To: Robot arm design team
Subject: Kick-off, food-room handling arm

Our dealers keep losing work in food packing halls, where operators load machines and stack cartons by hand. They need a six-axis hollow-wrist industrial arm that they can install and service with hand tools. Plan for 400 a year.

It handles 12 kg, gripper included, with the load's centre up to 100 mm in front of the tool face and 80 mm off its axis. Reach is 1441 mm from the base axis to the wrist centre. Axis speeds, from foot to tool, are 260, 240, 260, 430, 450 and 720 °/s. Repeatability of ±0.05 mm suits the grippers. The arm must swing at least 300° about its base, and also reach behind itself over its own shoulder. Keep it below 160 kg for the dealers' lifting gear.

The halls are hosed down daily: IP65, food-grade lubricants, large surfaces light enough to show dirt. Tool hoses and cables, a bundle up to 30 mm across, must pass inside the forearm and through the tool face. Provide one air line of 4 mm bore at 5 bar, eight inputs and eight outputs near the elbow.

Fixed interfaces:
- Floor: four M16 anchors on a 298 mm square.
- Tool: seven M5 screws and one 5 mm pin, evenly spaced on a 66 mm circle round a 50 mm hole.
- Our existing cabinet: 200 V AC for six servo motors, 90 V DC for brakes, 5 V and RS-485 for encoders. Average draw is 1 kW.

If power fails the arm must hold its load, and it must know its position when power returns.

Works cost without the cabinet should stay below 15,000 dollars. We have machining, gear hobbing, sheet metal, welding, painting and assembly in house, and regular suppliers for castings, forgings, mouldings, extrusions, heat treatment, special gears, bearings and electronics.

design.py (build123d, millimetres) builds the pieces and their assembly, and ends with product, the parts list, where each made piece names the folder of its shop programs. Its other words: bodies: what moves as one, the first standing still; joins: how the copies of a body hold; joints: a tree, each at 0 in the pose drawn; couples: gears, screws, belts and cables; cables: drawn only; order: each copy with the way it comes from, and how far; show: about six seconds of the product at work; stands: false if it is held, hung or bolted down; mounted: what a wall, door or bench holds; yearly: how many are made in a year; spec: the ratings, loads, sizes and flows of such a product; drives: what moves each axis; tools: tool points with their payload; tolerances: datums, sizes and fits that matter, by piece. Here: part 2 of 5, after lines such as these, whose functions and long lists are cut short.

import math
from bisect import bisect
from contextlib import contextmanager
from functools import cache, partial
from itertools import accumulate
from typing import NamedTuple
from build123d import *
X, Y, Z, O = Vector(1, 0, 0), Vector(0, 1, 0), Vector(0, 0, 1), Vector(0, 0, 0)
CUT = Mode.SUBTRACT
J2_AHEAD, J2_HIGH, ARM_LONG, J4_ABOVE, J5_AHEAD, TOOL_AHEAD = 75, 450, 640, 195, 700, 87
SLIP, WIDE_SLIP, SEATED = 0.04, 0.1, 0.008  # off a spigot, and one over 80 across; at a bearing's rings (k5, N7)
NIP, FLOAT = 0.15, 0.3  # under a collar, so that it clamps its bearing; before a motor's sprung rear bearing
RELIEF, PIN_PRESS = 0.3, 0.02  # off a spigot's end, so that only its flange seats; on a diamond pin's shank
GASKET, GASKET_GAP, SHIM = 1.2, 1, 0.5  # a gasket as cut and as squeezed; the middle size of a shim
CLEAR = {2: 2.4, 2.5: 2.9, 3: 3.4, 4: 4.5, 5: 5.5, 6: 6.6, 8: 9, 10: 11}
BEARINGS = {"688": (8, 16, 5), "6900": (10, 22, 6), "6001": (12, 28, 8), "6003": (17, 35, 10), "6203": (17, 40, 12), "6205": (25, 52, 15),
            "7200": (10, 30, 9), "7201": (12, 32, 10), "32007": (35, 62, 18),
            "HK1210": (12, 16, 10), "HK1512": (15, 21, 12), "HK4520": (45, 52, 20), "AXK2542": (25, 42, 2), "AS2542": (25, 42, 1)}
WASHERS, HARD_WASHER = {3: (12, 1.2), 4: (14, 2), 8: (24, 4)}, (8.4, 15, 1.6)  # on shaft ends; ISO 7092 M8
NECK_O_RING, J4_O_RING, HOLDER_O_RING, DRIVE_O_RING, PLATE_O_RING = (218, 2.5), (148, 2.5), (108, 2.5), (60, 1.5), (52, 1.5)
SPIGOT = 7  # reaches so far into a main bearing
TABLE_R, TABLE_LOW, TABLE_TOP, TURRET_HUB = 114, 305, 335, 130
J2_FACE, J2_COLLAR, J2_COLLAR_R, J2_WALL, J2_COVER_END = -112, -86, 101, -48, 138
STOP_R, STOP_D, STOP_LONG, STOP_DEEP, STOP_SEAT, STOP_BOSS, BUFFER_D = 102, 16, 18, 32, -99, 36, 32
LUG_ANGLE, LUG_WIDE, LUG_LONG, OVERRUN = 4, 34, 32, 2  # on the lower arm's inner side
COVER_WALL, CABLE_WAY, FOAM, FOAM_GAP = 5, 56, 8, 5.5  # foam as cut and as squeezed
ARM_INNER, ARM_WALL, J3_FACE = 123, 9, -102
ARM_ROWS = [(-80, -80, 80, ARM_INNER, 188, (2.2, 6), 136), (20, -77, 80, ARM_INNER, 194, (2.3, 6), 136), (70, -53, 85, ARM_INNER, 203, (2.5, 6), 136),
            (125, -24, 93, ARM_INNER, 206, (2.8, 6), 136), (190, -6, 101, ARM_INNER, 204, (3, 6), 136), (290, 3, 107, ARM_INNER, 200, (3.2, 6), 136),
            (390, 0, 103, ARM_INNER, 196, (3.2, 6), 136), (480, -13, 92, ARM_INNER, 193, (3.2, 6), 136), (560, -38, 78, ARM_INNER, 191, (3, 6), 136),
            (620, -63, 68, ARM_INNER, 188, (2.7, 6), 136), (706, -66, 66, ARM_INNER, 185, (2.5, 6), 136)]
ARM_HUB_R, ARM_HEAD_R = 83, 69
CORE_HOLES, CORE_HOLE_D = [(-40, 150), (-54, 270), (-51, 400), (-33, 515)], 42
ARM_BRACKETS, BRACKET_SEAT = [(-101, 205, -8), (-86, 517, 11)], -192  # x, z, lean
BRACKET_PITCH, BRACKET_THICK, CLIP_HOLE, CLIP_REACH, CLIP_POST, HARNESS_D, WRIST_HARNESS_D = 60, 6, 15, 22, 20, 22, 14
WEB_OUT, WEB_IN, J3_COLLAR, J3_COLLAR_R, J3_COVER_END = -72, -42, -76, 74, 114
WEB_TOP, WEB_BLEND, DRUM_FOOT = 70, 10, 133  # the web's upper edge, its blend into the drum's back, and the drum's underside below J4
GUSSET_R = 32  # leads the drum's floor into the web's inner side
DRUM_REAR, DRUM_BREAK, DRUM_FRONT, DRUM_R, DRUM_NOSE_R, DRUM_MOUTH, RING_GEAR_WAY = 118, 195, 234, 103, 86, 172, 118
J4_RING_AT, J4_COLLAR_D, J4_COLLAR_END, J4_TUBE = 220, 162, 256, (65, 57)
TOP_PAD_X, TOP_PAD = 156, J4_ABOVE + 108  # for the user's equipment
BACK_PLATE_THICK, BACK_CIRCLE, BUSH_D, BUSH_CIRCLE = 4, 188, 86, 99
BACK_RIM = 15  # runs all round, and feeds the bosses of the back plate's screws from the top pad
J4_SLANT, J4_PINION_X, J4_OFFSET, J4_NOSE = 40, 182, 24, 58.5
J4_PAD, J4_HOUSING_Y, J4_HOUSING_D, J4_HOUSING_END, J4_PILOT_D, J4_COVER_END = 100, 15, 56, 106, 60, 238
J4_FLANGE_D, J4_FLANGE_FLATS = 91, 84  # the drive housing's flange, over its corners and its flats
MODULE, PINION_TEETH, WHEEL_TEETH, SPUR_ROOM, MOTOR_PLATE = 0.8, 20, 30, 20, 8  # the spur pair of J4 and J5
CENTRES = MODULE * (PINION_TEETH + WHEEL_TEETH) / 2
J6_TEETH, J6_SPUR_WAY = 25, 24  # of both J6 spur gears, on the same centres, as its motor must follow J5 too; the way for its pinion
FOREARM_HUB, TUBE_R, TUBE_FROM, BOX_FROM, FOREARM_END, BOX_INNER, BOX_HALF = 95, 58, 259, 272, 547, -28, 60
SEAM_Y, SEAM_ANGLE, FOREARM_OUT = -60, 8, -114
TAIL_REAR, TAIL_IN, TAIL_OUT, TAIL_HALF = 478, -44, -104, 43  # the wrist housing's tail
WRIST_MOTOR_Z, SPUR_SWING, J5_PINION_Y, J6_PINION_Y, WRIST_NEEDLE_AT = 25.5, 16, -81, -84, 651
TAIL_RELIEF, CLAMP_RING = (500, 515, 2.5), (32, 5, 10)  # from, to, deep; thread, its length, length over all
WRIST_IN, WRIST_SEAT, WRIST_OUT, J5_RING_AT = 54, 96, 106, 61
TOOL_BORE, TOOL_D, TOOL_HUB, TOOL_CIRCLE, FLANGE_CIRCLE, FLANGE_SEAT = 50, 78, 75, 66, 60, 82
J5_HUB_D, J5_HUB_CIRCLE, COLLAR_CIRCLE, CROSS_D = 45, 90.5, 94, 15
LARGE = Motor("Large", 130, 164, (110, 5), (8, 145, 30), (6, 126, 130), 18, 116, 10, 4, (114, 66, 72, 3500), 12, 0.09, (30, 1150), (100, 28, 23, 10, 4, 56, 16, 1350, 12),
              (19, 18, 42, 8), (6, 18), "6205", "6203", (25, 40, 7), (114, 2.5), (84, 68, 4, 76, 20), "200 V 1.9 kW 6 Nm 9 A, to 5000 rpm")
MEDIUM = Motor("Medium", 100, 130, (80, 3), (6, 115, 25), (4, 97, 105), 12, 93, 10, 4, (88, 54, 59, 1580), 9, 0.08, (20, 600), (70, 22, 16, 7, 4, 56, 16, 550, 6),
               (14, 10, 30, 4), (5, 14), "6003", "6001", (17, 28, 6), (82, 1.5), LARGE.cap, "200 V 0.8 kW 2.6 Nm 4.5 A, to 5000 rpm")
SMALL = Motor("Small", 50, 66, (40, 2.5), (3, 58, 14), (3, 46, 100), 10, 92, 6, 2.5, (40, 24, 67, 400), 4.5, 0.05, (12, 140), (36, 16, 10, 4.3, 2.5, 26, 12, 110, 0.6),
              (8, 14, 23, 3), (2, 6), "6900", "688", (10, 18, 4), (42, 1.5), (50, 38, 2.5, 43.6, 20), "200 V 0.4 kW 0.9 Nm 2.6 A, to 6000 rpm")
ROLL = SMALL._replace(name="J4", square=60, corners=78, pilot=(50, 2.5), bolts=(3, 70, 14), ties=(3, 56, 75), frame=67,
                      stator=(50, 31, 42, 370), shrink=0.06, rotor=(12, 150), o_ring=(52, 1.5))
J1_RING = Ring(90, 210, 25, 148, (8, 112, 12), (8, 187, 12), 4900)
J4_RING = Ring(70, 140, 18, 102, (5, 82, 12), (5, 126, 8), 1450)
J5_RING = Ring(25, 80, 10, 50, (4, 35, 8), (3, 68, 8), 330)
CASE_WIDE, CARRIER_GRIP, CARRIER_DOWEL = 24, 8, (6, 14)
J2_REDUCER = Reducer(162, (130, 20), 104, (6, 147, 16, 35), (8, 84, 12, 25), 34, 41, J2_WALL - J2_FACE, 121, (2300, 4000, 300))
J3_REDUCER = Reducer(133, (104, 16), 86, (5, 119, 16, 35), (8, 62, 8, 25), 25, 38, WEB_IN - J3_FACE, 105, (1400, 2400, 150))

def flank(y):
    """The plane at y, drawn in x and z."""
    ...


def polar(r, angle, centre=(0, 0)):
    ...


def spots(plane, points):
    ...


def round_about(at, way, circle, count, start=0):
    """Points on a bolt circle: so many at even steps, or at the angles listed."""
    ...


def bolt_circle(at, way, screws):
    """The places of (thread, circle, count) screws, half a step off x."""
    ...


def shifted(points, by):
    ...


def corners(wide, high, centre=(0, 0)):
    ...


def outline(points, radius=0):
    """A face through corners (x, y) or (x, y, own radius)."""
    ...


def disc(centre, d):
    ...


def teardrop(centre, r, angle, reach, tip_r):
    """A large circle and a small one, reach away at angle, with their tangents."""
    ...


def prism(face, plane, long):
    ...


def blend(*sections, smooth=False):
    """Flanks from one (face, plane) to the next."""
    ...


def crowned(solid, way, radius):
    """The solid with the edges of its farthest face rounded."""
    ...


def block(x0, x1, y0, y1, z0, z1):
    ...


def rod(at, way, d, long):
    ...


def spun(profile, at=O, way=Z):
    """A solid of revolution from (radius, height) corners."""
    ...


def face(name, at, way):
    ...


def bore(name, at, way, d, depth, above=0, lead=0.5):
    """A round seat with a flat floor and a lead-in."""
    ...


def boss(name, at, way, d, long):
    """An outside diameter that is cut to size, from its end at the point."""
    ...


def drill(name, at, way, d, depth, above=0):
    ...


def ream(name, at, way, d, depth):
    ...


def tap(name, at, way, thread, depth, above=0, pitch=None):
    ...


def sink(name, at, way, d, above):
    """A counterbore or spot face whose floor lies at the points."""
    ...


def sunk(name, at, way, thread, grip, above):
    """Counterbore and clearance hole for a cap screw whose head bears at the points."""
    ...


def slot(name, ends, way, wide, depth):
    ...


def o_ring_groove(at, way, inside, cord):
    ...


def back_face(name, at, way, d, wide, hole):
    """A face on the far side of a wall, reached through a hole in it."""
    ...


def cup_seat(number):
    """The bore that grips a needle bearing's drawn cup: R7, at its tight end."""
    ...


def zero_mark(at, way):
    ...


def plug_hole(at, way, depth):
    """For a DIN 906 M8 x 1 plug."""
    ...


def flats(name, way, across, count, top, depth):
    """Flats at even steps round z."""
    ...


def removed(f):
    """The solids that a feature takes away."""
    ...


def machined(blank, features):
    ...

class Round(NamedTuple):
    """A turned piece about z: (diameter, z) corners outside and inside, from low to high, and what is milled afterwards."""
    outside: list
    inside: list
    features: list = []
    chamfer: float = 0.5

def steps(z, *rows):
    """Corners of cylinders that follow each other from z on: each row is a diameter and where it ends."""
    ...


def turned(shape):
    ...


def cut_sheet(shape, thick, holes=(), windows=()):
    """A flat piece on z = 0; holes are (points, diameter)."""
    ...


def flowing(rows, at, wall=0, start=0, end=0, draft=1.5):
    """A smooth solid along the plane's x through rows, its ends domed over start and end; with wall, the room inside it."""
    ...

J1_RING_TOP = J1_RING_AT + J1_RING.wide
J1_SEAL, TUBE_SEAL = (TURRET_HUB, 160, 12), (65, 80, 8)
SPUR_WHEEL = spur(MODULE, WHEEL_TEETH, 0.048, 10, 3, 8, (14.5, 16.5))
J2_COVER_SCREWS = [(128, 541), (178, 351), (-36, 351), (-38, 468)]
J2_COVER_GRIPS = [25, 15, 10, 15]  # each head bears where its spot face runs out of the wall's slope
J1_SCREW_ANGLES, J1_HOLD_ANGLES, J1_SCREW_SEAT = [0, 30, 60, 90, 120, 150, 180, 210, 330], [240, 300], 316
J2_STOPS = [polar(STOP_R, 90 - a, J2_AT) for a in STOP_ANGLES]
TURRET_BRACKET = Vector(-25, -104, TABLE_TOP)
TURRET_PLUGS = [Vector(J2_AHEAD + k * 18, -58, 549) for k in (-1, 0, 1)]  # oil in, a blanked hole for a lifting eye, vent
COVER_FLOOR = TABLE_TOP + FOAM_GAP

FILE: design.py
def shoulder_outline(inset=0, low=TABLE_TOP + 1):
    return outline([(-50 + inset, low + inset, 12 - inset), (192 - inset, low + inset, 12 - inset), (192 - inset, 496 - inset / 2),
                    (140 - inset / 2, 553 - inset), (14 + inset / 2, 553 - inset), (-50 + inset, 484 - inset / 2)], 60 - inset)


def reducer_seat(unit, at, collar, motor):
    """What a wall takes for a reducer on its -y side and a motor on its +y side; at lies on the lower arm's face."""
    at = Vector(at)
    outer, motor_face = Vector(at.X, collar, at.Z), at + Y * unit.motor_face
    floor, seats = motor_face - Y * (motor.pilot[1] + 0.5), bolt_circle(at + Y * (unit.face + CARRIER_GRIP), Y, unit.carrier_screws)
    return [face("collar", outer, -Y), bore("room for the case's screws", outer, -Y, unit.outside + 3, at.Y + unit.face - 3 - collar, lead=0),
            bore("carrier pilot", at + Y * (unit.face - 3), -Y, unit.carrier, 3), o_ring_groove(at + Y * unit.face, -Y, *unit.o_rings[1]),
            face("motor seat", motor_face, Y), bore("motor pilot", motor_face, Y, motor.pilot[0], motor.pilot[1] + 0.5),
            bore("oil room", floor, Y, motor.pilot[0] - 2, 4.5, lead=0),
            bore("input gear way", floor - Y * 4.5, Y, unit.input + 6, unit.motor_face - unit.face - 4.5, lead=0),
            ream("carrier pin", round_about(at + Y * unit.face, Y, unit.carrier_screws[1], 1), -Y, CARRIER_DOWEL[0], CARRIER_DOWEL[1] / 2),
            sink("carrier screws", seats, Y, HARD_WASHER[1] + 0.5, unit.motor_face - unit.face - CARRIER_GRIP), drill("carrier screws", seats, Y, CLEAR[8], CARRIER_GRIP + 0.2),
            tap("motor", round_about(motor_face, Y, motor.bolts[1], 4, 45), Y, motor.bolts[0], motor.bolts[2] - motor.flange + 2)]


def cover_screws_through(grip):
    return spots(flank(J2_WALL - grip), [p for p, g in zip(J2_COVER_SCREWS, J2_COVER_GRIPS) if g == grip])


@cache
def turret_casting():
    with BuildPart() as turret:
        add(spun([(0, J1_RING_TOP - SPIGOT), (J1_RING.bore / 2 - SLIP / 2, J1_RING_TOP - SPIGOT), (J1_RING.bore / 2 - SLIP / 2, J1_RING_TOP),
                  (TURRET_HUB / 2, J1_RING_TOP), (TURRET_HUB / 2, TABLE_LOW),
                  (TABLE_R - 4, TABLE_LOW), (TABLE_R, TABLE_LOW + 4), (TABLE_R, TABLE_TOP - 4), (TABLE_R - 4, TABLE_TOP), (0, TABLE_TOP)]))
        add(prism(shoulder_outline(), flank(J2_WALL), 8))
        nose = outline([(-22, 349, 40), (168, 349, 40), (178, 486), (130, 551), (22, 551), (-27, 482)], 55)
        add(blend((shoulder_outline(), flank(J2_WALL - 8)), (nose, flank(-78))))
        add(rod((J2_AHEAD, J2_COLLAR, J2_HIGH), Y, 2 * J2_COLLAR_R, 26))
        add([rod(p, Y, STOP_BOSS, J2_WALL - STOP_SEAT - 6) for p in spots(flank(STOP_SEAT), J2_STOPS)])
        # The wall grows out of the table through a wide foot.
        add(blend((outline([(-62, -92), (62, -92), (98, J2_WALL - 1), (-90, J2_WALL - 1)], 8), Plane.XY.offset(TABLE_TOP - 12)),
                  (outline([(-34, -82), (130, -82), (172, J2_WALL - 1), (-48, J2_WALL - 1)], 8), Plane.XY.offset(362))))
        add(prism(outline(corners(BRACKET_PITCH + 18, 34, (TURRET_BRACKET.X, TURRET_BRACKET.Y + 9)), 7), Plane.XY.offset(TABLE_TOP), -16))
        # The lug at the back is for the J1 stop, which is needed before release and still to be designed; the lug must then be sized for it.
        add(prism(outline([(-96, 322), (-118, 324), (-134, 334), (-134, 350), (-100, 350), (-84, 330)], 3), flank(22), 44))
    return turret.part


TURRET_FEATURES = [
    boss("bearing spigot", Z * (J1_RING_TOP - SPIGOT), -Z, J1_RING.bore - SLIP, SPIGOT),
    boss("sleeve seat", Z * J1_RING_TOP, -Z, TURRET_HUB, TABLE_LOW - J1_RING_TOP - 3),
    face("spigot end", Z * (J1_RING_TOP - SPIGOT), -Z), face("bearing face", Z * J1_RING_TOP, -Z),
    bore("tube seal seat", Z * (J1_RING_TOP - SPIGOT), -Z, TUBE_SEAL[1], TUBE_SEAL[2]),
    bore("room for the tube", Z * (J1_RING_TOP - SPIGOT + TUBE_SEAL[2]), -Z, 70, 55, lead=0),
    bore("cable way", Z * (J1_RING_TOP - SPIGOT + TUBE_SEAL[2] + 55), -Z, CABLE_WAY, 5, lead=0),
    drill("J1 screws", round_about(Z * J1_RING_TOP, Z, J1_RING.inner[1], J1_SCREW_ANGLES), -Z, 9, J1_SCREW_SEAT - J1_RING_TOP + 1),
    ream("dowel", round_about(Z * J1_RING_TOP, Z, J1_RING.inner[1], [270]), -Z, 8, 11),
    *reducer_seat(J2_REDUCER, (J2_AHEAD, J2_FACE, J2_HIGH), J2_COLLAR, LARGE),
    face("stop seats", Y * STOP_SEAT, -Y), ream("stops", spots(flank(STOP_SEAT), J2_STOPS), -Y, STOP_D, STOP_DEEP),
    *(f for grip in sorted(set(J2_COVER_GRIPS)) for f in sunk("cover screws", cover_screws_through(grip), -Y, 5, grip, 40 - grip)),
    sink("J1 screws", round_about(Z * J1_SCREW_SEAT, Z, J1_RING.inner[1], J1_SCREW_ANGLES), Z, 18, 21),
    sink("oil and vent plugs", TURRET_PLUGS, Z, 11, 6), tap("oil and vent plugs", TURRET_PLUGS, Z, 6, 10), drill("oil ways", TURRET_PLUGS[::2], Z, 5, 52)]
TURRET_HOLES = [tap("bracket", [TURRET_BRACKET + X * k * BRACKET_PITCH / 2 for k in (-1, 1)], Z, 5, 9),
                zero_mark((TABLE_R, 0, TABLE_LOW + 8), X), zero_mark((J2_AHEAD + J2_COLLAR_R, J2_COLLAR + 4, J2_HIGH), X)]


def make_turret():
    """Turns on the J1 bearing; its wall takes the J2 reducer on one side and the motor on the other."""
    return machined(turret_casting(), TURRET_FEATURES + TURRET_HOLES)


J2_TAPER = 20 / (J2_COVER_END - J2_WALL - GASKET_GAP)  # of the cover's sides
J2_GROMMET, J2_GROMMET_WAY, J2_DRAIN = Vector(-50 + 30 * J2_TAPER, J2_WALL + GASKET_GAP + 30, 430), Vector(-1, J2_TAPER, 0).normalized(), Vector(187, -20, 364)


def to_rim(way):
    """Along a cover's wall, toward its seat."""
    return (way * way.Y - Y).normalized()


def harness_notch(at, way):
    """Open to the cover's rim, so that the cover comes off and leaves the harness in place"""
    return slot("harness notch", [at, at + to_rim(way) * 34], way, 32, COVER_WALL + 1)


@cache
def j2_cover_casting():
    seat = J2_WALL + GASKET_GAP
    far = lambda inset: outline([(-30 + inset, COVER_FLOOR + inset, 12 - inset), (172 - inset, COVER_FLOOR + inset, 12 - inset), (172 - inset, 492 - inset / 2),
                                 (134 - inset / 2, 531 - inset), (16 + inset / 2, 531 - inset), (-30 + inset, 482 - inset / 2)], 56 - inset)
    with BuildPart() as cover:
        add(crowned(blend((shoulder_outline(0, COVER_FLOOR), flank(seat)), (far(0), flank(J2_COVER_END))), Y, 10))
        room = crowned(blend((shoulder_outline(COVER_WALL, COVER_FLOOR), flank(seat - 1)), (far(COVER_WALL), flank(J2_COVER_END - COVER_WALL))), Y, 10 - COVER_WALL)
        add(room.cut(*(rod((x, seat - 2, z), Y, 24, 20) for x, z in J2_COVER_SCREWS), rod(J2_DRAIN + X * 4, -X, 18, 16)), mode=CUT)
        # The floor is slotted, so that the cover slides off past the harness
        add(removed(slot("", [Z * (COVER_FLOOR + COVER_WALL + 2) + Y * y for y in (J2_WALL, 0)], Z, CABLE_WAY - 4, COVER_WALL + 3)), mode=CUT)
        add(removed(harness_notch(J2_GROMMET, J2_GROMMET_WAY)), mode=CUT)
    return cover.part

J2_COVER_FEATURES = [face("seat", Y * (J2_WALL + GASKET_GAP), -Y), tap("screws", spots(flank(J2_WALL + GASKET_GAP), J2_COVER_SCREWS), -Y, 5, 11),
                     sink("drain plug", [J2_DRAIN], X, 11, 6), tap("drain plug", [J2_DRAIN], X, 6, 14)]


def make_j2_cover():
    return machined(j2_cover_casting(), J2_COVER_FEATURES)


def cover_gasket(outer, inner, screws, thread):
    with BuildSketch() as window:
        add(inner)
        with Locations(*screws):
            Circle(thread + 3, mode=CUT)
    return cut_sheet(outer, GASKET, [(screws, CLEAR[thread])], [window.faces().sort_by(SortBy.AREA)[-1]])


def make_j2_gasket():
    return cover_gasket(shoulder_outline(), shoulder_outline(7, COVER_FLOOR), J2_COVER_SCREWS, 5)


def make_floor_seal():
    """Closed-cell EPDM. Seals the J1 cable way between the table and the J2 cover's floor"""
    return cut_sheet(outline([(-40, J2_WALL + GASKET, 2), (40, J2_WALL + GASKET, 2), (40, 42), (-40, 42)], 34), FOAM, [([(0, 0)], CABLE_WAY + 6)])


STOP = Round(steps(-STOP_DEEP, (STOP_D - WIDE_SLIP, STOP_LONG)), [], [], 1)


def make_j2_stop():
    """A hardened pin in the turret's wall, under a urethane buffer."""
    return turned(STOP)


# ================================================================ lower arm, from J2
ARM_PLANE = Plane(O, x_dir=Z, z_dir=-Y)
BRACKET_BOSSES = [polar(k * BRACKET_PITCH / 2, 90 - lean, (x, z)) for x, z, lean in ARM_BRACKETS for k in (-1, 1)]
ARM_ENDS = [(J2_REDUCER, Y * J2_FACE, ARM_HUB_R), (J3_REDUCER, Vector(0, J3_FACE, ARM_LONG), ARM_HEAD_R)]
ARM_PLUG = Vector(-26, -163, -40)  # the J2 reducer's oil drain


@cache
def arm_room():
    """The hollow of the shank, which stops short of the two reducers' oil rooms"""
    room = flowing([(10, *ARM_ROWS[1][1:]), *ARM_ROWS[2:-1]], ARM_PLANE, ARM_WALL)
    return room.cut(*(spun([(0, 0), (r + 1, 0), (r + 1, 24), (r - 12, 36), (r - 12, 110), (0, 110)], at, -Y)
                      for _, at, r in ARM_ENDS)).solids().sort_by(SortBy.VOLUME)[-1]


@cache
def arm_body():
    with BuildPart() as arm:
        add(flowing(ARM_ROWS, ARM_PLANE, start=80, end=66), clean=False)
        for _, at, r in ARM_ENDS:
            add(spun([(0, 0), (r - 1, 0), (r, 2), (r, 140 + at.Y), (r - 22, 160 + at.Y), (0, 160 + at.Y)], at, -Y), clean=False)
        for x, z in BRACKET_BOSSES:
            add(spun([(0, 0), (7, 0), (10, 50), (0, 58)], (x, BRACKET_SEAT, z), Y), clean=False)
        # The lug grows out of hub and shank, and meets the J2 buffers with its flat sides just beyond the range.
        lug = lambda inner: outline([(inner, -LUG_WIDE / 2), (STOP_R + LUG_LONG / 2, -LUG_WIDE / 2), (STOP_R + LUG_LONG / 2, LUG_WIDE / 2), (inner, LUG_WIDE / 2)],
                                    5).rotate(Axis.Z, 90 - LUG_ANGLE)
        add(prism(lug(STOP_R - LUG_LONG / 2), flank(J3_FACE), 12).fuse(prism(lug(ARM_HUB_R - 12), flank(J2_FACE - 1), ARM_INNER + J2_FACE + 6)).clean(), clean=False)
        add(spun([(0, 0), (24, 0), (33, 16), (0, 16)], (0, -176, ARM_LONG), -Y), mode=CUT, clean=False)
    return arm.part


def arm_cups():
    """The oil rooms behind the two reducers"""
    cups = [spun([(0, -6), (unit.spigot[0] / 2 - 4, -6), (unit.spigot[0] / 2 - 4, 146 + at.Y), (22, deep + at.Y), (0, deep + at.Y)], at, -Y)
            for (unit, at, _), deep in zip(ARM_ENDS, (176, 167))]
    return [cup.cut(rod(ARM_PLUG + Y * 13, -Y, 20, 40)) for cup in cups]


def arm_casting():
    with BuildPart() as arm:
        add(arm_body(), clean=False)
        add([arm_room(), *arm_cups()], mode=CUT, clean=False)
    return arm.part


ARM_FEATURES = [
    *(f for unit, at, _ in ARM_ENDS for f in (face("reducer face", at, Y), bore("reducer pilot", at, Y, unit.spigot[0], unit.spigot[1] + 1),
                                              o_ring_groove(at, Y, *unit.o_rings[0]),
                                              tap("reducer", bolt_circle(at, Y, unit.case_screws), Y, unit.case_screws[0], 13))),
    bore("core plug seats", spots(flank(-ARM_INNER - 1), CORE_HOLES), Y, CORE_HOLE_D + 4, 0.5, 2, 0),
    bore("core holes", spots(flank(-ARM_INNER - 1.5), CORE_HOLES), Y, CORE_HOLE_D, ARM_WALL + 2, lead=0),
    face("bracket seats", Y * BRACKET_SEAT, -Y), tap("brackets", spots(flank(BRACKET_SEAT), BRACKET_BOSSES), -Y, 5, 10),
    sink("oil plug", [ARM_PLUG], -Y, 15, 24), tap("oil plug", [ARM_PLUG], -Y, 8, 16)]
ARM_HOLES = [zero_mark((ARM_HUB_R, J2_FACE - 6, 0), X), zero_mark((0, J3_FACE - 6, ARM_LONG + ARM_HEAD_R), Z)]


def make_lower_arm():
    """A hollow, bowed casting that both reducers' cases are screwed to from inside, so that its outer side is smooth."""
    return machined(arm_casting(), ARM_FEATURES + ARM_HOLES)


BRACKET_FEATURES = [tap("clip", [Vector(0, CLIP_HOLE, BRACKET_THICK)], Z, 5, BRACKET_THICK + 1.7),
                    drill("screws", [Vector(k * BRACKET_PITCH / 2, 0, BRACKET_THICK) for k in (-1, 1)], Z, 5.5, BRACKET_THICK + 0.2)]


def harness_bracket_blank():
    long = BRACKET_PITCH / 2 + 7
    shape = outline([(-long, -7), (long, -7), (long, 7), (13, 7), (13, CLIP_HOLE + 7), (-13, CLIP_HOLE + 7), (-13, 7), (-long, 7)], 3)
    return cut_sheet(shape, BRACKET_THICK)


def make_harness_bracket():
    return machined(harness_bracket_blank(), BRACKET_FEATURES)


# ================================================================ elbow, from J3
J4_AT = Z * J4_ABOVE
SLANT = Vector(0, *polar(1, -J4_SLANT))
DRIVE = Plane(J4_AT + X * J4_PINION_X, x_dir=X, z_dir=SLANT)  # the J4 drive's frame: z runs out from J4 along the motor
J4_MOTOR_Y = J4_OFFSET - CENTRES
J4_DRIVE_SCREWS, J4_DRIVE_DOWEL = corners(70, 28), (0, -36)
J4_COVER_SCREWS, J4_COVER_SEAT = [(-50, -70), (42, -50), (42, 54), (-50, 53)], J4_PAD + 15
J3_COVER_SCREWS, J3_COVER_SEAT = [(-129, 57), (-129, -48), (67, 57), (67, -48)], WEB_IN - 6
BACK_SCREWS = [polar(BACK_CIRCLE / 2, a) for a in (10, 60, 105, 150, 195, 240, 285, 330)]
ELBOW_BRACKET, ELBOW_BRACKET_LEAN = Vector(230, -84, 42), 33
ELBOW_BOSSES = [polar(k * BRACKET_PITCH / 2, ELBOW_BRACKET_LEAN, (ELBOW_BRACKET.X, ELBOW_BRACKET.Z)) for k in (-1, 1)]
ELBOW_PLUGS = [(134, 74), (88, -4), (120, 50), (154, -61)]  # the drum's drain, and three blanked holes for the user's clips
J3_PLUGS = [(Y * -50 + way * J3_COLLAR_R, way) for way in spots(Plane.XZ, [polar(1, a) for a in (112.5, 247.5)])]  # oil in, oil out
J4_PLUG = (Vector(TOP_PAD_X, 0, TOP_PAD), Z)
WEB_SLOT = [(142, -40), (200, -6)]
WEB = [(0, -68, 0), (190, -68, 24), (272, 14, 24), (272, 70, 16), (250, 92, 8), (DRUM_REAR, 92, 0), (DRUM_REAR, WEB_TOP, WEB_BLEND), (0, WEB_TOP, 0)]
WEB_POCKET = [(126, -56), (185, -56), (260, 19), (260, 54), (200, 54), (126, -20)]
TOP_HOLES = spots(Plane.XY.offset(TOP_PAD), corners(48, 52, (TOP_PAD_X, 0)))


def drum_section(r, top, flat, upper, lower, inset=0):
    """The drum across J4: round on the arm's side, flat on top, and flaring to the J4 drive's pad."""
    r, pad = r - inset, J4_PAD - 4 - inset
    on_pad = lambda across: polar(across, -90 - J4_SLANT, polar(pad, -J4_SLANT))
    points = [polar(r, 224), (WEB_OUT + 3 + inset, inset - DRUM_FOOT), (4 - inset / 2, inset - DRUM_FOOT), on_pad(lower - inset / 2),
              on_pad(upper + inset), polar(r, 38), (flat, top - inset), (-flat, top - inset), polar(r, 128)]
    points = [Vector(y, z + J4_ABOVE) for y, z in points]
    arc = Edge.make_three_point_arc(points[-1], Vector(-r, J4_ABOVE), points[0])
    shape = Face(Wire([*(Edge.make_line(a, b) for a, b in zip(points, points[1:])), arc]))
    shape = shape.fillet_2d(50 + inset, [shape.vertices().sort_by_distance(points[0])[0]])
    return shape.fillet_2d(9, [shape.vertices().sort_by_distance(p)[0] for p in points[1:8]])


def j4_cover_outline(inset=0):
    return outline([(-60 + inset, -80 + inset), (10, -80 + inset), (51 - inset, -58 + inset / 2), (51 - inset, 63 - inset), (-60 + inset, 63 - inset)], 10 - inset / 2)


def j3_cover_outline(inset=0, taper=0):
    """Its underside, where the harness enters, has no taper."""
    return outline([(-140 + inset + taper, -59 + inset), (78 - inset - taper, -59 + inset), (78 - inset - taper, 68 - inset - taper),
                    (-140 + inset + taper, 68 - inset - taper)], 10 - inset / 2)


@cache
def elbow_casting():
    drum = lambda inset: blend(*((drum_section(*row, inset), Plane.YZ.offset(x)) for x, *row in (
        (DRUM_REAR + inset * 1.5, DRUM_R, 106, 40, -84, 65), (DRUM_BREAK - inset / 4, DRUM_R, 106, 40, -84, 65),
        (DRUM_FRONT - inset * 1.2, DRUM_NOSE_R + 3, DRUM_NOSE_R + 2, 24, -62, 62))))
    with BuildPart() as elbow:
        add(drum(0))
        add(prism(j4_cover_outline(), DRIVE.offset(J4_PAD), -10))
        add(prism(outline(corners(68, 72, (TOP_PAD_X, 0)), 8), Plane.XY.offset(TOP_PAD), -8))
        add(prism(outline(WEB), flank(WEB_IN), WEB_IN - WEB_OUT))
        add(rod(Y * WEB_IN, -Y, 2 * J3_COLLAR_R, WEB_IN - J3_COLLAR))
        add(prism(j3_cover_outline(), flank(WEB_IN), 8))
        with BuildSketch(Plane.XY.offset(J4_ABOVE - DRUM_FOOT)):
            with Locations((DRUM_REAR - GUSSET_R, WEB_IN + GUSSET_R)):
                Rectangle(GUSSET_R + 2, GUSSET_R + 2, align=(Align.MIN, Align.MAX))
                Circle(GUSSET_R, mode=CUT)
        extrude(amount=WEB_TOP - J4_ABOVE + DRUM_FOOT)
        for x, z in ELBOW_BOSSES:
            add(rod((x, ELBOW_BRACKET.Y, z), Y, 16, 16))
        # Inside the drum stand bosses for the bearing, the drive and the screws
        bosses = [rod(J4_AT + X * (J4_RING_AT - 16), X, J4_RING.outside + 14, 40), rod(DRIVE.from_local_coords((0, J4_HOUSING_Y, 66)), SLANT, J4_HOUSING_D + 14, 40),
                  rod(DRIVE.from_local_coords((0, J4_HOUSING_Y, 84)), SLANT, J4_FLANGE_FLATS + 4, 20),
                  block(TOP_PAD_X - 36, TOP_PAD_X + 36, -37, 37, TOP_PAD - 16, TOP_PAD + 2),
                  *(rod(p, -SLANT, 16, 17) for p in spots(DRIVE.offset(J4_PAD), J4_COVER_SCREWS)),
                  *(rod(p + J4_AT, X, 15, 17) for p in spots(Plane.YZ.offset(DRUM_REAR), BACK_SCREWS)), rod(J4_AT + X * DRUM_REAR, X, 2 * DRUM_R, BACK_RIM)]
        add(drum(7).cut(*bosses), mode=CUT)
        add(rod(J4_AT + X * (DRUM_REAR - 2), X, 2 * DRUM_R - 3, 4))  # stock for the back plate's seat
        add(rod(J4_AT + X * (DRUM_REAR - 3), X, DRUM_MOUTH - 4, 20), mode=CUT)
        # The web is solid from the collar to the drum, which J1's swing bends sideways; ahead of that it is a rimmed wall with a slot for the wrist's cables.
        add(prism(outline(WEB_POCKET, 6), flank(WEB_IN + 1), 17), mode=CUT)
        add(removed(slot("cable slot", spots(flank(WEB_OUT - 1), WEB_SLOT), -Y, 22, 20)), mode=CUT)
    return elbow.part


ELBOW_FEATURES = [
    *reducer_seat(J3_REDUCER, Y * J3_FACE, J3_COLLAR, MEDIUM), *sunk("cover screws", spots(flank(J3_COVER_SEAT), J3_COVER_SCREWS), -Y, 5, 6, 26),
    face("bracket seats", ELBOW_BRACKET, -Y), tap("bracket", spots(flank(ELBOW_BRACKET.Y), ELBOW_BOSSES), -Y, 5, 10),
    sink("plugs", spots(flank(WEB_OUT + 1), ELBOW_PLUGS), -Y, 11, 3), tap("plugs", spots(flank(WEB_OUT + 1), ELBOW_PLUGS), -Y, 6, 15),
    face("J4 collar seat", X * DRUM_FRONT, X), bore("J4 bearing seat", J4_AT + X * DRUM_FRONT, X, J4_RING.seat, DRUM_FRONT - J4_RING_AT),
    bore("ring gear way", J4_AT + X * J4_RING_AT, X, RING_GEAR_WAY, 18, lead=0),
    tap("J4 bearing", round_about(J4_AT + X * J4_RING_AT, X, *J4_RING.outer[1:], 22.5), X, 5, 11.5),
    back_face("back plate seat", [J4_AT + X * DRUM_REAR], X, 2 * DRUM_R + 1, 3, RING_GEAR_WAY),
    back_face("seal holder pilot", [J4_AT + X * (DRUM_REAR + 12)], X, DRUM_MOUTH, 14, RING_GEAR_WAY),
    face("J4 drive pad", DRIVE.offset(J4_PAD).origin, SLANT),
    bore("J4 drive pilot", spots(DRIVE.offset(J4_PAD), [(0, J4_HOUSING_Y)]), SLANT, J4_HOUSING_D, J4_PAD - J4_NOSE + 0.5),
    o_ring_groove(DRIVE.from_local_coords((0, J4_HOUSING_Y, J4_PAD)), SLANT, *DRIVE_O_RING),
    tap("J4 drive", spots(DRIVE.offset(J4_PAD), [(x, y + J4_HOUSING_Y) for x, y in J4_DRIVE_SCREWS]), SLANT, 5, 12),
    ream("J4 drive dowel", spots(DRIVE.offset(J4_PAD), [(J4_DRIVE_DOWEL[0], J4_DRIVE_DOWEL[1] + J4_HOUSING_Y)]), SLANT, 4, 7),
    tap("J4 cover", spots(DRIVE.offset(J4_PAD), J4_COVER_SCREWS), SLANT, 5, 11),
    face("equipment pad", TOP_HOLES[0], Z), tap("equipment pad", TOP_HOLES, Z, 6, 10), plug_hole(*J4_PLUG, 18)]
ELBOW_HOLES = [tap("back plate", shifted(spots(Plane.YZ.offset(DRUM_REAR), BACK_SCREWS), J4_AT), -X, 5, 10),
               *(f for at, way in J3_PLUGS for f in (plug_hole(at, way, 11), drill("oil way", [at], way, 5, 38))), zero_mark((0, J3_COLLAR + 4, J3_COLLAR_R), Z)]


def make_elbow_housing():
    """Hangs on the J3 reducer by its web; the drum is the oil room of the J4 ring gear."""
    return machined(elbow_casting(), ELBOW_FEATURES + ELBOW_HOLES)


J3_GROMMET, J3_GROMMET_WAY, USER_SOCKETS = Vector(-100, -12, -59), -Z, [(-112, 22), (-112, -14)]


@cache
def j3_cover_casting():
    seat = WEB_IN + GASKET_GAP
    with BuildPart() as cover:
        add(crowned(blend((j3_cover_outline(), flank(seat)), (j3_cover_outline(0, 5), flank(J3_COVER_END))), Y, 8))
        room = crowned(blend((j3_cover_outline(COVER_WALL), flank(seat - 1)), (j3_cover_outline(COVER_WALL, 5), flank(J3_COVER_END - COVER_WALL))), Y, 8 - COVER_WALL)
        add(room.cut(*(prism(outline(corners(19, 19, p), 5), flank(seat + 18), 22) for p in J3_COVER_SCREWS)), mode=CUT)
        add(removed(harness_notch(J3_GROMMET, J3_GROMMET_WAY)), mode=CUT)
    return cover.part


J3_COVER_FEATURES = [face("seat", Y * (WEB_IN + GASKET_GAP), -Y), tap("screws", spots(flank(WEB_IN + GASKET_GAP), J3_COVER_SCREWS), -Y, 5, 11),
                     face("socket side", Y * J3_COVER_END, Y),
                     tap("tool socket", spots(flank(J3_COVER_END), USER_SOCKETS[:1]), Y, 18, COVER_WALL + 2.5, pitch=1),
                     tap("air outlet", spots(flank(J3_COVER_END), USER_SOCKETS[1:]), Y, 12, COVER_WALL + 2.5, pitch=1)]


def make_j3_cover():
    """Covers the J3 motor; its back half is the box for the tool's signal and air sockets."""
    return machined(j3_cover_casting(), J3_COVER_FEATURES)


def make_j3_gasket():
    return cover_gasket(j3_cover_outline(), j3_cover_outline(6), J3_COVER_SCREWS, 5)


J4_WAIST, J4_TAPER = 130, 0.2
J4_GROMMET, J4_GROMMET_WAY, J4_DRAIN = Vector(-18, 62 - 45 * J4_TAPER, J4_WAIST + 45), Vector(0, 1, J4_TAPER).normalized(), Vector(50, -19, 167)


@cache
def j4_cover_casting():
    at = Plane.XY.offset
    # Height, rear, front, top, top at the front, underside.
    rows = [(J4_WAIST, -59, 52, -80, -58, 62), (196, -56, 50, -72, -54, 62 - (196 - J4_WAIST) * J4_TAPER),
            (J4_COVER_END - COVER_WALL, -46, 30, -42, -33, 37), (J4_COVER_END, -41, 26, -36, -28, 32)]
    ring = lambda i, z, rear, front, top, brow, low: (outline([(rear + i, top + i), (10, top + i), (front - i, brow + i / 2), (front - i, low - i), (rear + i, low - i)],
        10 - i / 2), at(z))
    seat = J4_PAD + GASKET_GAP
    with BuildPart() as cover:
        add(blend((j4_cover_outline(), at(seat)), *(ring(0, *row) for row in rows)))
        room = blend((j4_cover_outline(COVER_WALL), at(seat - 1)), *(ring(COVER_WALL, *row) for row in rows[:3]))
        notches = lambda wide, z: [solid for x, y in J4_COVER_SCREWS
                                   for solid in removed(slot("", [Vector(x, y, 250), Vector(x + math.copysign(12, x), y + math.copysign(12, y), 250)], Z, wide, 250 - z))]
        add(room.cut(*notches(21, seat - 2), rod(J4_DRAIN + X * 4, -X, 16, 13)), mode=CUT)
        add(notches(13, J4_COVER_SEAT + 1.5), mode=CUT)
    return cover.part


J4_COVER_FEATURES = [face("seat", Z * (J4_PAD + GASKET_GAP), -Z), *sunk("screws", spots(Plane.XY.offset(J4_COVER_SEAT), J4_COVER_SCREWS), Z, 5, 14, 3),
                     bore("cable way", J4_GROMMET, J4_GROMMET_WAY, 32, COVER_WALL + 1, lead=0),
                     sink("drain plug", [J4_DRAIN], X, 11, 3), tap("drain plug", [J4_DRAIN], X, 6, 11)]


def make_j4_cover():
    return machined(j4_cover_casting(), J4_COVER_FEATURES)


def make_j4_gasket():
    return cover_gasket(j4_cover_outline(), j4_cover_outline(5), J4_COVER_SCREWS, 5)


def back_outline():
    return teardrop((0, 0), DRUM_R - 1.5, 255, 84, 38)


BUSH_SCREWS = [polar(BUSH_CIRCLE / 2, 45 + 90 * k) for k in range(4)]


def make_back_plate():
    """Closes the J4 oil room, and carries the cable tube's seal."""
    return cut_sheet(back_outline(), BACK_PLATE_THICK, [(BACK_SCREWS, 5.5), (BUSH_SCREWS, 4.5), ([(0, 0)], BUSH_D + 0.4)])


def make_back_gasket():
    return cut_sheet(back_outline(), GASKET, [(BACK_SCREWS, 5.5), ([(0, 0)], DRUM_MOUTH + 1)])


BACK_FACE, HOLDER_END = DRUM_REAR - GASKET_GAP - BACK_PLATE_THICK, 15
SEAL_HOLDER = Round(steps(-5, (BUSH_D, BACK_PLATE_THICK), (DRUM_MOUTH - WIDE_SLIP, BACK_PLATE_THICK + 5), (120, HOLDER_END)),
                    steps(-5, (62, -2), (70, HOLDER_END - TUBE_SEAL[2]), (TUBE_SEAL[1], HOLDER_END)),
                    [tap("screws", spots(Plane.XY.offset(BACK_PLATE_THICK), BUSH_SCREWS), -Z, 4, 7.2), o_ring_groove(Z * BACK_PLATE_THICK, -Z, *HOLDER_O_RING)])
J4_GEAR_SEAT, J4_SEAL = J4_RING_AT - 16, (FOREARM_HUB, 110, 9)
J4_CABLE_TUBE = Round(steps(BACK_FACE + 3, (J4_TUBE[0], J4_RING_AT - 4)), steps(BACK_FACE + 3, (J4_TUBE[1], J4_RING_AT - 4)))
BORE_LINER = Round(steps(BACK_FACE - 1.5, (68, BACK_FACE + 3), (J4_TUBE[1] - 0.4, J4_RING_AT)), [(59, BACK_FACE - 1.5), (51, BACK_FACE + 2.5), (51, J4_RING_AT)])
J4_RING_TOP, J4_COLLAR_SEAT = J4_RING_AT + J4_RING.wide, 250
J4_COLLAR = Round([(J4_COLLAR_D, DRUM_FRONT + NIP), (J4_COLLAR_D, J4_COLLAR_END - 8), (J4_COLLAR_D - 12, J4_COLLAR_END)],
                  steps(DRUM_FRONT + NIP, (J4_RING.seat, J4_RING_TOP), (J4_RING.split + 4, J4_COLLAR_END - J4_SEAL[2]), (J4_SEAL[1], J4_COLLAR_END)),
                  [*sunk("screws", round_about(Z * J4_COLLAR_SEAT, Z, *J4_RING.outer[1:], 22.5), Z, 5, J4_COLLAR_SEAT - J4_RING_TOP, 7),
                   o_ring_groove(Z * (DRUM_FRONT + NIP), -Z, *J4_O_RING), zero_mark((0, J4_COLLAR_D / 2, J4_COLLAR_END - 11), Y)])


def make_seal_holder():
    """Its rim centres the seal in the drum. It lies inside the back plate with blind threads; its lip keeps the liner in"""
    return turned(SEAL_HOLDER)


def make_j4_cable_tube():
    return turned(J4_CABLE_TUBE)


def make_bore_liner():
    """Keeps the lines from rubbing on steel"""
    return turned(BORE_LINER)


def make_j4_collar():
    """Clamps the J4 bearing's outer ring and holds its seal."""
    return turned(J4_COLLAR)


# The J4 drive: the housing's axis lies between the pinion's and the motor's, and the motor plate's is the motor's
# The pinion runs in two angular-contact bearings, back to back on the two sides of a shoulder.
J4_FLOOR = J4_HOUSING_END - SPUR_ROOM
J4_PINION_AT, J4_MOTOR_AT = (0, J4_OFFSET - J4_HOUSING_Y), (0, J4_MOTOR_Y - J4_HOUSING_Y)
WHEEL_BACK, WHEEL_LONG = 6.5, SPUR_WHEEL.blank.outside[-1][1]  # a spur wheel starts so far inside its room
J4_SHOULDER = (J4_HOUSING_END - WHEEL_BACK - WHEEL_LONG - BEARINGS["7200"][2], J4_NOSE + BEARINGS["7201"][2] + SHIM)
J4_DRIVE_HOUSING = Round(steps(J4_NOSE, (J4_HOUSING_D - SLIP, J4_PAD), (J4_FLANGE_D, J4_HOUSING_END - 2), (J4_PILOT_D - SLIP, J4_HOUSING_END - RELIEF)), [], [
    flats("square", Z, J4_FLANGE_FLATS, 4, J4_HOUSING_END - 1.9, J4_HOUSING_END - J4_PAD - 1.8),
    bore("nose bearing seat", (*J4_PINION_AT, J4_NOSE), -Z, BEARINGS["7201"][1] - SEATED, J4_SHOULDER[1] - J4_NOSE),
    bore("room for the wheel", (*J4_PINION_AT, J4_HOUSING_END), Z, 32.2, SPUR_ROOM, lead=0),
    bore("room for the pinion", (*J4_MOTOR_AT, J4_HOUSING_END), Z, 21, SPUR_ROOM, lead=0),
    bore("wheel bearing seat", (*J4_PINION_AT, J4_FLOOR), Z, BEARINGS["7200"][1] - SEATED, J4_FLOOR - J4_SHOULDER[0]),
    bore("between the bearings", (*J4_PINION_AT, J4_SHOULDER[0]), Z, 25, J4_SHOULDER[0] - J4_SHOULDER[1] + 0.5, lead=0),
    o_ring_groove(Z * J4_HOUSING_END, Z, *PLATE_O_RING), drill("screws", spots(Plane.XY.offset(J4_HOUSING_END - 2), J4_DRIVE_SCREWS), Z, 5.5, 4.2),
    ream("dowel", [Vector(*J4_DRIVE_DOWEL, J4_HOUSING_END - 2)], Z, 4, 4.5)])


def small_motor_seat(m, at, way, pinion_way=20):
    """Its threads are blind, as oil stands behind the plate."""
    at = Vector(at)
    return [bore("motor pilot", at, way, m.pilot[0], m.pilot[1] + 0.3, lead=0.3),
            bore("pinion way", at - way * (m.pilot[1] + 0.3), way, pinion_way, MOTOR_PLATE - 2, lead=0),
            tap("motor", round_about(at, way, m.bolts[1], 4, 45), way, 3, 5)]


J4_MOTOR_FACE, J4_PLATE = J4_HOUSING_END + MOTOR_PLATE, (102, 86)  # over its corners and its flats
J4_PLATE_THICK = MOTOR_PLATE + 2
J4_PLATE_FEATURES = [bore("housing pilot", (0, -J4_MOTOR_AT[1], 0), -Z, J4_PILOT_D, J4_PLATE_THICK - MOTOR_PLATE, lead=0.3), *small_motor_seat(ROLL, Z * J4_PLATE_THICK, Z),
                     drill("screws", shifted(spots(Plane.XY.offset(J4_PLATE_THICK), J4_DRIVE_SCREWS), Y * -J4_MOTOR_AT[1]), Z, 5.5, J4_PLATE_THICK + 0.2)]


def j4_motor_plate_blank():
    return cut_sheet((disc((0, 0), J4_PLATE[0]) & outline(corners(J4_PLATE[1], J4_PLATE[1]))).faces()[0], J4_PLATE_THICK)


def make_j4_drive_housing():
    return turned(J4_DRIVE_HOUSING)


def make_j4_motor_plate():
    return machined(j4_motor_plate_blank(), J4_PLATE_FEATURES)


# ================================================================ forearm, along J4 from above J3
SEAM_WAY = Vector(*polar(1, -90 - SEAM_ANGLE))
SEAM = Plane((BOX_FROM, SEAM_Y, 0), x_dir=Vector(*polar(1, -SEAM_ANGLE)), z_dir=SEAM_WAY)  # where forearm and cover meet
FOREARM_SCREWS = [(22, 56.3), (22, -56.3), (130, 56.3), (130, -56.3), (264, 52), (264, -47)]
FOREARM_SCREW_SEATS = [39, 39, 24, 24, 6, 6]
FOREARM_BOSS_D, FOREARM_BOSS_UNDER = 9, 3  # inside the cover, round each counterbore and under its floor
TAIL_SCREWS, TAIL_SCREW_SEAT, TAIL_DOWELS = corners(26, 66, (525, 0)), TAIL_IN + 10, [(494, 0), (536, 0)]
FOREARM_GROMMET = Vector(312, BOX_INNER, 0)


def forearm_profile(inset=0, rear=0, front=0):
    """The motor box from the side: its belly is deeper where the motors lie."""
    return outline([(BOX_FROM + rear, -BOX_HALF + inset, 5), (478, -BOX_HALF + inset, 60), (522, -51 + inset, 60), (FOREARM_END + front, -51 + inset, 0),
                    (FOREARM_END + front, 55 - inset, 0), (478, BOX_HALF - inset, 60), (BOX_FROM + rear, BOX_HALF - inset, 5)])


def screws_seated_at(seat):
    return spots(SEAM.offset(seat), [p for p, s in zip(FOREARM_SCREWS, FOREARM_SCREW_SEATS) if s == seat])

def beyond_seam(gap):
    return prism(outline(corners(900, 300)), SEAM.offset(gap), 200)


@cache
def forearm_casting():
    with BuildPart() as box:
        add(prism(forearm_profile(), flank(BOX_INNER), 90))
        add(prism(outline([(BOX_INNER, -52, 3), (BOX_INNER, 52, 3), (-38, 61, 6), (-130, 61, 0), (-130, -61, 0), (-38, -61, 6)]), Plane.YZ.offset(BOX_FROM - 1), 300),
            mode=Mode.INTERSECT)
    with BuildPart() as forearm:
        add(spun([(0, J4_RING_TOP - SPIGOT), (J4_RING.bore / 2 - SLIP / 2, J4_RING_TOP - SPIGOT), (J4_RING.bore / 2 - SLIP / 2, J4_RING_TOP),
                  (FOREARM_HUB / 2, J4_RING_TOP), (FOREARM_HUB / 2, TUBE_FROM),
                  (TUBE_R - 3, TUBE_FROM), (TUBE_R, TUBE_FROM + 3), (TUBE_R, 470), (0, 470)], O, X))
        # The tube ends on a slant, so that the tool's lines lie free toward the wrist.
        add(prism(outline([(420, 70), (442, -4), (458, BOX_INNER - 2), (458, -70), (500, -70), (500, 70)]), Plane.XY.offset(-70), 140), mode=CUT)
        add(box.part)
        add(beyond_seam(0) & block(BOX_FROM, 600, -200, 0, -80, 80), mode=CUT)
        add(spun([(0, TUBE_FROM - 2), (30, TUBE_FROM - 2), (TUBE_R - 6, TUBE_FROM + 14), (TUBE_R - 6, 480), (0, 480)],
                 O, X) & block(200, 600, BOX_INNER, 70, -70, 70), mode=CUT)
        room = prism(forearm_profile(7.5, 18, 2), flank(BOX_INNER - 6), 90)
        add(room.cut(block(TAIL_REAR + 6, 600, TAIL_IN, 0, -70, 70)), mode=CUT)
    return forearm.part


FOREARM_FEATURES = [
    boss("bearing spigot", X * (J4_RING_TOP - SPIGOT), -X, J4_RING.bore - SLIP, SPIGOT),
    boss("sleeve seat", X * J4_RING_TOP, -X, FOREARM_HUB, TUBE_FROM - J4_RING_TOP - 2),
    face("spigot end", X * (J4_RING_TOP - SPIGOT), -X), face("bearing face", X * J4_RING_TOP, -X), bore("cable way", X * (J4_RING_TOP - SPIGOT), -X, 54, 34),
    tap("J4 ring gear", round_about(X * J4_RING_TOP, -X, *J4_RING.inner[1:]), -X, 5, 12.5),
    face("front end", X * FOREARM_END, X), face("cover seat", SEAM.origin, SEAM_WAY), tap("cover", spots(SEAM, FOREARM_SCREWS), SEAM_WAY, 3, 9),
    face("wrist seat", Y * TAIL_IN, -Y),
    *sunk("wrist screws", spots(flank(TAIL_SCREW_SEAT), TAIL_SCREWS), Y, 5, 12, 7), ream("wrist dowels", spots(flank(TAIL_IN), TAIL_DOWELS), -Y, 6, 8),
    bore("motor cable way", FOREARM_GROMMET - Y * 6, -Y, 32, 7, 1, 0)]
FOREARM_HOLES = [zero_mark((TUBE_FROM + 7, 0, TUBE_R), Z)]


def make_forearm():
    """A tube for the tool's lines, with an open box on its right for the two wrist motors."""
    return machined(forearm_casting(), FOREARM_FEATURES + FOREARM_HOLES)


@cache
def forearm_cover_casting():
    crown = lambda i: prism(outline([(-40, -62 + i, 0), (-100, -62 + i, 8), (FOREARM_OUT + 3 + i, -46 + i, 14), (FOREARM_OUT + i, -18, 60), (FOREARM_OUT + i, 18, 60),
                                     (FOREARM_OUT + 3 + i, 46 - i, 14), (-100, 62 - i, 8), (-40, 62 - i, 0)]), Plane.YZ.offset(200), 400)
    plan = lambda i: prism(outline([(BOX_FROM + i, -40, 0), (BOX_FROM + 4 + i, -98, 20), (BOX_FROM + 16 + i, -120, 0), (600, -120, 0), (600, -40, 0)]),
                           Plane.XY.offset(-70), 140)
    with BuildPart() as cover:
        add(prism(forearm_profile(), flank(-40), 90))
        for limit in (crown(0), plan(0), beyond_seam(GASKET_GAP)):
            add(limit, mode=Mode.INTERSECT)
        bosses = [rod(p + Y * FOREARM_BOSS_UNDER, -Y, FOREARM_BOSS_D, 20) for seat in sorted(set(FOREARM_SCREW_SEATS)) for p in screws_seated_at(seat)]
        add((prism(forearm_profile(7.5, 8, 2), flank(-40), 90) & crown(4) & plan(6)).cut(*bosses), mode=CUT)
    return cover.part


FOREARM_COVER_FEATURES = [face("seat", SEAM.offset(GASKET_GAP).origin, -SEAM_WAY), face("front end", X * FOREARM_END, X),
                          *(f for seat in sorted(set(FOREARM_SCREW_SEATS)) for f in sunk("screws", screws_seated_at(seat), SEAM_WAY, 3, seat - GASKET_GAP, 16))]


def make_forearm_cover():
    return machined(forearm_cover_casting(), FOREARM_COVER_FEATURES)


def make_forearm_gasket():
    """Its two ends press on the wrist joint's gasket, which closes the sealing line."""
    return cut_sheet(forearm_profile(0, 0, 1.8).translate((1 - BOX_FROM, 0, 0)), GASKET, [(FOREARM_SCREWS, 3.4)],
                     [forearm_profile(7.5, 8, 4).translate((1 - BOX_FROM, 0, 0))])


# ================================================================ wrist housing, in the forearm's frame
WRIST_AT = X * J5_AHEAD
PINION_Z = WRIST_MOTOR_Z - CENTRES * math.sin(math.radians(SPUR_SWING))
WRIST_PINIONS = [(J5_PINION_Y, PINION_Z), (J6_PINION_Y, -PINION_Z)]
WRIST_MOTORS = [polar(CENTRES, hand * SPUR_SWING, p) for p, hand in zip(WRIST_PINIONS, (1, -1))]
TAIL_FLOOR, WRIST_MOTOR_FACE, WRIST_BAND = TAIL_REAR + SPUR_ROOM, TAIL_REAR - MOTOR_PLATE, FOREARM_END + GASKET_GAP
PLATE_SCREWS, PLATE_DOWELS = [(-56, 0), (-98, 38), (-98, -38)], [(-73, 39), (-76, -39)]
WRIST_PLUGS = [(WRIST_AT + Vector(0, -85, k * 49), Z * k) for k in (-1, 1)]
WRIST_COVER_SCREWS, WRIST_COVER_SEAT = [(-52, 0), (40, 41), (40, -41)], 101.5
J5_SEAL = (J5_HUB_D, 55, 5)
PINION_SEAT = CLAMP_RING[2] + 2 * BEARINGS["7200"][2] + SHIM  # from its floor up: a shim, two bearings back to back, the threaded ring


def wrist_outline(inset=0):
    return outline([(-62 + inset, -22 + inset / 2), (-36, -49 + inset), (44 - inset / 2, -49 + inset), (60 - inset, -26), (60 - inset, 26),
                    (44 - inset / 2, 49 - inset), (-36, 49 - inset), (-62 + inset, 22 - inset / 2)], 14)


def neck_section(inner, outer, low, high, bevel=14):
    return outline([(inner, low + 3, 4), (inner, high - 3, 4), (outer + bevel, high, 8), (outer, high - bevel - 4, 14),
                    (outer, low + bevel + 4, 14), (outer + bevel, low, 8)])


def tail_outline():
    return outline([(TAIL_IN, -TAIL_HALF), (TAIL_IN, TAIL_HALF), (TAIL_OUT, TAIL_HALF), (TAIL_OUT, -TAIL_HALF)], 3)


NECK_ROWS = [(WRIST_BAND, -29, -113, -51, 55, 8), (568, -37, -112, -50, 54, 11), (588, -55, -110, -49, 53, 13), (608, -65, -108, -48, 51),
             (628, -66, -105, -48, 50), (648, -64, -102, -48, 49), (668, -60, -98, -48, 48)]


@cache
def wrist_housing_casting():
    with BuildPart() as housing:
        add(blend(*((neck_section(*row), Plane.YZ.offset(x)) for x, *row in NECK_ROWS), smooth=True))
        add(prism(tail_outline(), Plane.YZ.offset(TAIL_REAR), WRIST_BAND - TAIL_REAR + 2))
        # The tail's underside steps up where the forearm's floor rises.
        start, end, deep = TAIL_RELIEF
        add(prism(outline([(start, -TAIL_HALF), (start, -TAIL_HALF - 1), (WRIST_BAND, -TAIL_HALF - 1), (WRIST_BAND, deep - TAIL_HALF), (end, deep - TAIL_HALF)]),
                  flank(TAIL_IN + 1), TAIL_IN - TAIL_OUT + 2), mode=CUT)
        add(prism(wrist_outline(), flank(-WRIST_IN - 8), WRIST_SEAT - WRIST_IN - 8).translate(WRIST_AT))
        add(spun([(0, WRIST_IN), (46, WRIST_IN), (48.5, WRIST_IN + 9), (0, WRIST_IN + 9)], WRIST_AT, -Y))
        add(spun([(0, WRIST_SEAT), (66, WRIST_SEAT), (84, WRIST_SEAT + 14), (0, WRIST_SEAT + 14)], WRIST_AT, -Y), mode=CUT)
    return housing.part


tail = Plane.YZ.offset(TAIL_REAR)
WRIST_HOUSING_FEATURES = [
    face("tail seat", Y * TAIL_IN, Y), ream("dowels", spots(flank(TAIL_IN), TAIL_DOWELS), Y, 6, 7),
    tap("forearm", spots(flank(TAIL_IN), TAIL_SCREWS), Y, 5, 11.5), face("inner face", Y * -WRIST_IN, Y),
    bore("J5 seal seat", WRIST_AT - Y * WRIST_IN, Y, J5_SEAL[1], J5_SEAL[2]),
    tap("J5 bearing", round_about(WRIST_AT - Y * WRIST_IN, Y, *J5_RING.outer[1:], 22.5), Y, 3, J5_RING_AT - WRIST_IN + 1),
    face("cover seat", Y * -WRIST_SEAT, -Y), bore("gear room and J5 bearing seat", WRIST_AT - Y * WRIST_SEAT, -Y, J5_RING.seat, WRIST_SEAT - J5_RING_AT),
    bore("hub way", WRIST_AT - Y * J5_RING_AT, -Y, J5_RING.split + 2, J5_RING_AT - WRIST_IN, lead=0),
    tap("cover", shifted(spots(flank(-WRIST_SEAT), WRIST_COVER_SCREWS), WRIST_AT), -Y, 4, 10),
    face("motor plate seat", X * TAIL_REAR, -X), face("gasket seat", X * WRIST_BAND, -X),
    slot("room for the wheels", spots(tail, WRIST_PINIONS), -X, CLAMP_RING[0] + 1, SPUR_ROOM),
    *(slot("room for a pinion", spots(tail, ends), -X, wide, SPUR_ROOM) for *ends, wide in zip(WRIST_PINIONS, WRIST_MOTORS, (21, J6_SPUR_WAY))),
    bore("pinion bearing seats", spots(Plane.YZ.offset(TAIL_FLOOR), WRIST_PINIONS), -X, BEARINGS["7200"][1] - SEATED, PINION_SEAT),
    tap("clamp rings", spots(Plane.YZ.offset(TAIL_FLOOR), WRIST_PINIONS), -X, CLAMP_RING[0], CLAMP_RING[1] + 1.5, pitch=1),
    drill("pinion ways", spots(Plane.YZ.offset(TAIL_FLOOR), WRIST_PINIONS), -X, 18, WRIST_NEEDLE_AT - 3 - TAIL_FLOOR),
    ream("needle bearing seats", spots(Plane.YZ.offset(WRIST_NEEDLE_AT - 3), WRIST_PINIONS), -X, cup_seat("HK1210"), 13),
    drill("ways for the heads", spots(Plane.YZ.offset(WRIST_NEEDLE_AT + 10), WRIST_PINIONS), -X, 14.5, 10),
    tap("motor plate", spots(tail, PLATE_SCREWS), -X, 4, 10), ream("plate dowels", spots(tail, PLATE_DOWELS), -X, 4, 6)]
WRIST_HOUSING_HOLES = [plug_hole(at, way, 11) for at, way in WRIST_PLUGS] + [zero_mark(WRIST_AT + Vector(0, -68, 49), Z)]


def make_wrist_housing():
    """Holds the spur pairs in its tail, the two long hypoid pinions in its neck, and the J5 bearing and both ring gears in its head."""
    return machined(wrist_housing_casting(), WRIST_HOUSING_FEATURES + WRIST_HOUSING_HOLES)


def make_wrist_joint_gasket():
    return cut_sheet(neck_section(*NECK_ROWS[0][1:]), GASKET,
                     windows=[outline([(TAIL_IN + 0.5, -TAIL_HALF - 0.5), (TAIL_IN + 0.5, TAIL_HALF + 0.5),
                                       (TAIL_OUT - 0.5, TAIL_HALF + 0.5), (TAIL_OUT - 0.5, -TAIL_HALF - 0.5)], 3)])


WRIST_PLATE_OUTLINE = [(-37, -51), (-37, 51), (-92, 51), (TAIL_OUT, 42), (TAIL_OUT, -42), (-94, -51)]
WRIST_PLATE_FEATURES = [*(f for p, wide in zip(WRIST_MOTORS, (20, J6_SPUR_WAY)) for f in small_motor_seat(SMALL, (*p, 0), -Z, wide)), *sunk("screws", spots(Plane.XY.offset(4.5), PLATE_SCREWS), -Z, 4, 3.5, 5),
                        ream("dowels", spots(Plane.XY.offset(MOTOR_PLATE), PLATE_DOWELS), Z, 4, 3)]


def wrist_motor_plate_blank():
    return cut_sheet(outline(WRIST_PLATE_OUTLINE, 3), MOTOR_PLATE)


def make_wrist_motor_plate():
    """Carries both wrist motors and closes their spur room"""
    return machined(wrist_motor_plate_blank(), WRIST_PLATE_FEATURES)


@cache
def wrist_cover_casting():
    seat = -WRIST_SEAT - GASKET_GAP
    crown = outline([(-47, -18), (-24, -41), (24, -41), (47, -18), (47, 18), (24, 41), (-24, 41), (-47, 18)], 36)
    with BuildPart() as cover:
        add(blend((wrist_outline(), flank(seat)), (wrist_outline(0.3), flank(seat - 3.5)), (crown, flank(-WRIST_OUT))))
    return cover.part


WRIST_COVER_FEATURES = [face("seat", Y * (-WRIST_SEAT - GASKET_GAP), Y), bore("room for the J6 ring gear", Y * (-WRIST_SEAT - GASKET_GAP), Y, J5_RING.outside, 4, lead=0),
                        *sunk("screws", spots(flank(-WRIST_COVER_SEAT), WRIST_COVER_SCREWS), -Y, 4, WRIST_COVER_SEAT - WRIST_SEAT - GASKET_GAP, 5.5)]


def make_wrist_cover():
    return machined(wrist_cover_casting(), WRIST_COVER_FEATURES)


def make_wrist_gasket():
    return cut_sheet(wrist_outline(), GASKET, [(WRIST_COVER_SCREWS, 4.5), ([(0, 0)], J5_RING.outside)])


# ================================================================ wrist body and flange, from the wrist's centre
HUB_ANGLES, J6_TUBE_SEAL, J6_SEAL = [50, 105, 155, 205, 255, 310], (55, 63, 5), (TOOL_HUB, 85, 6)
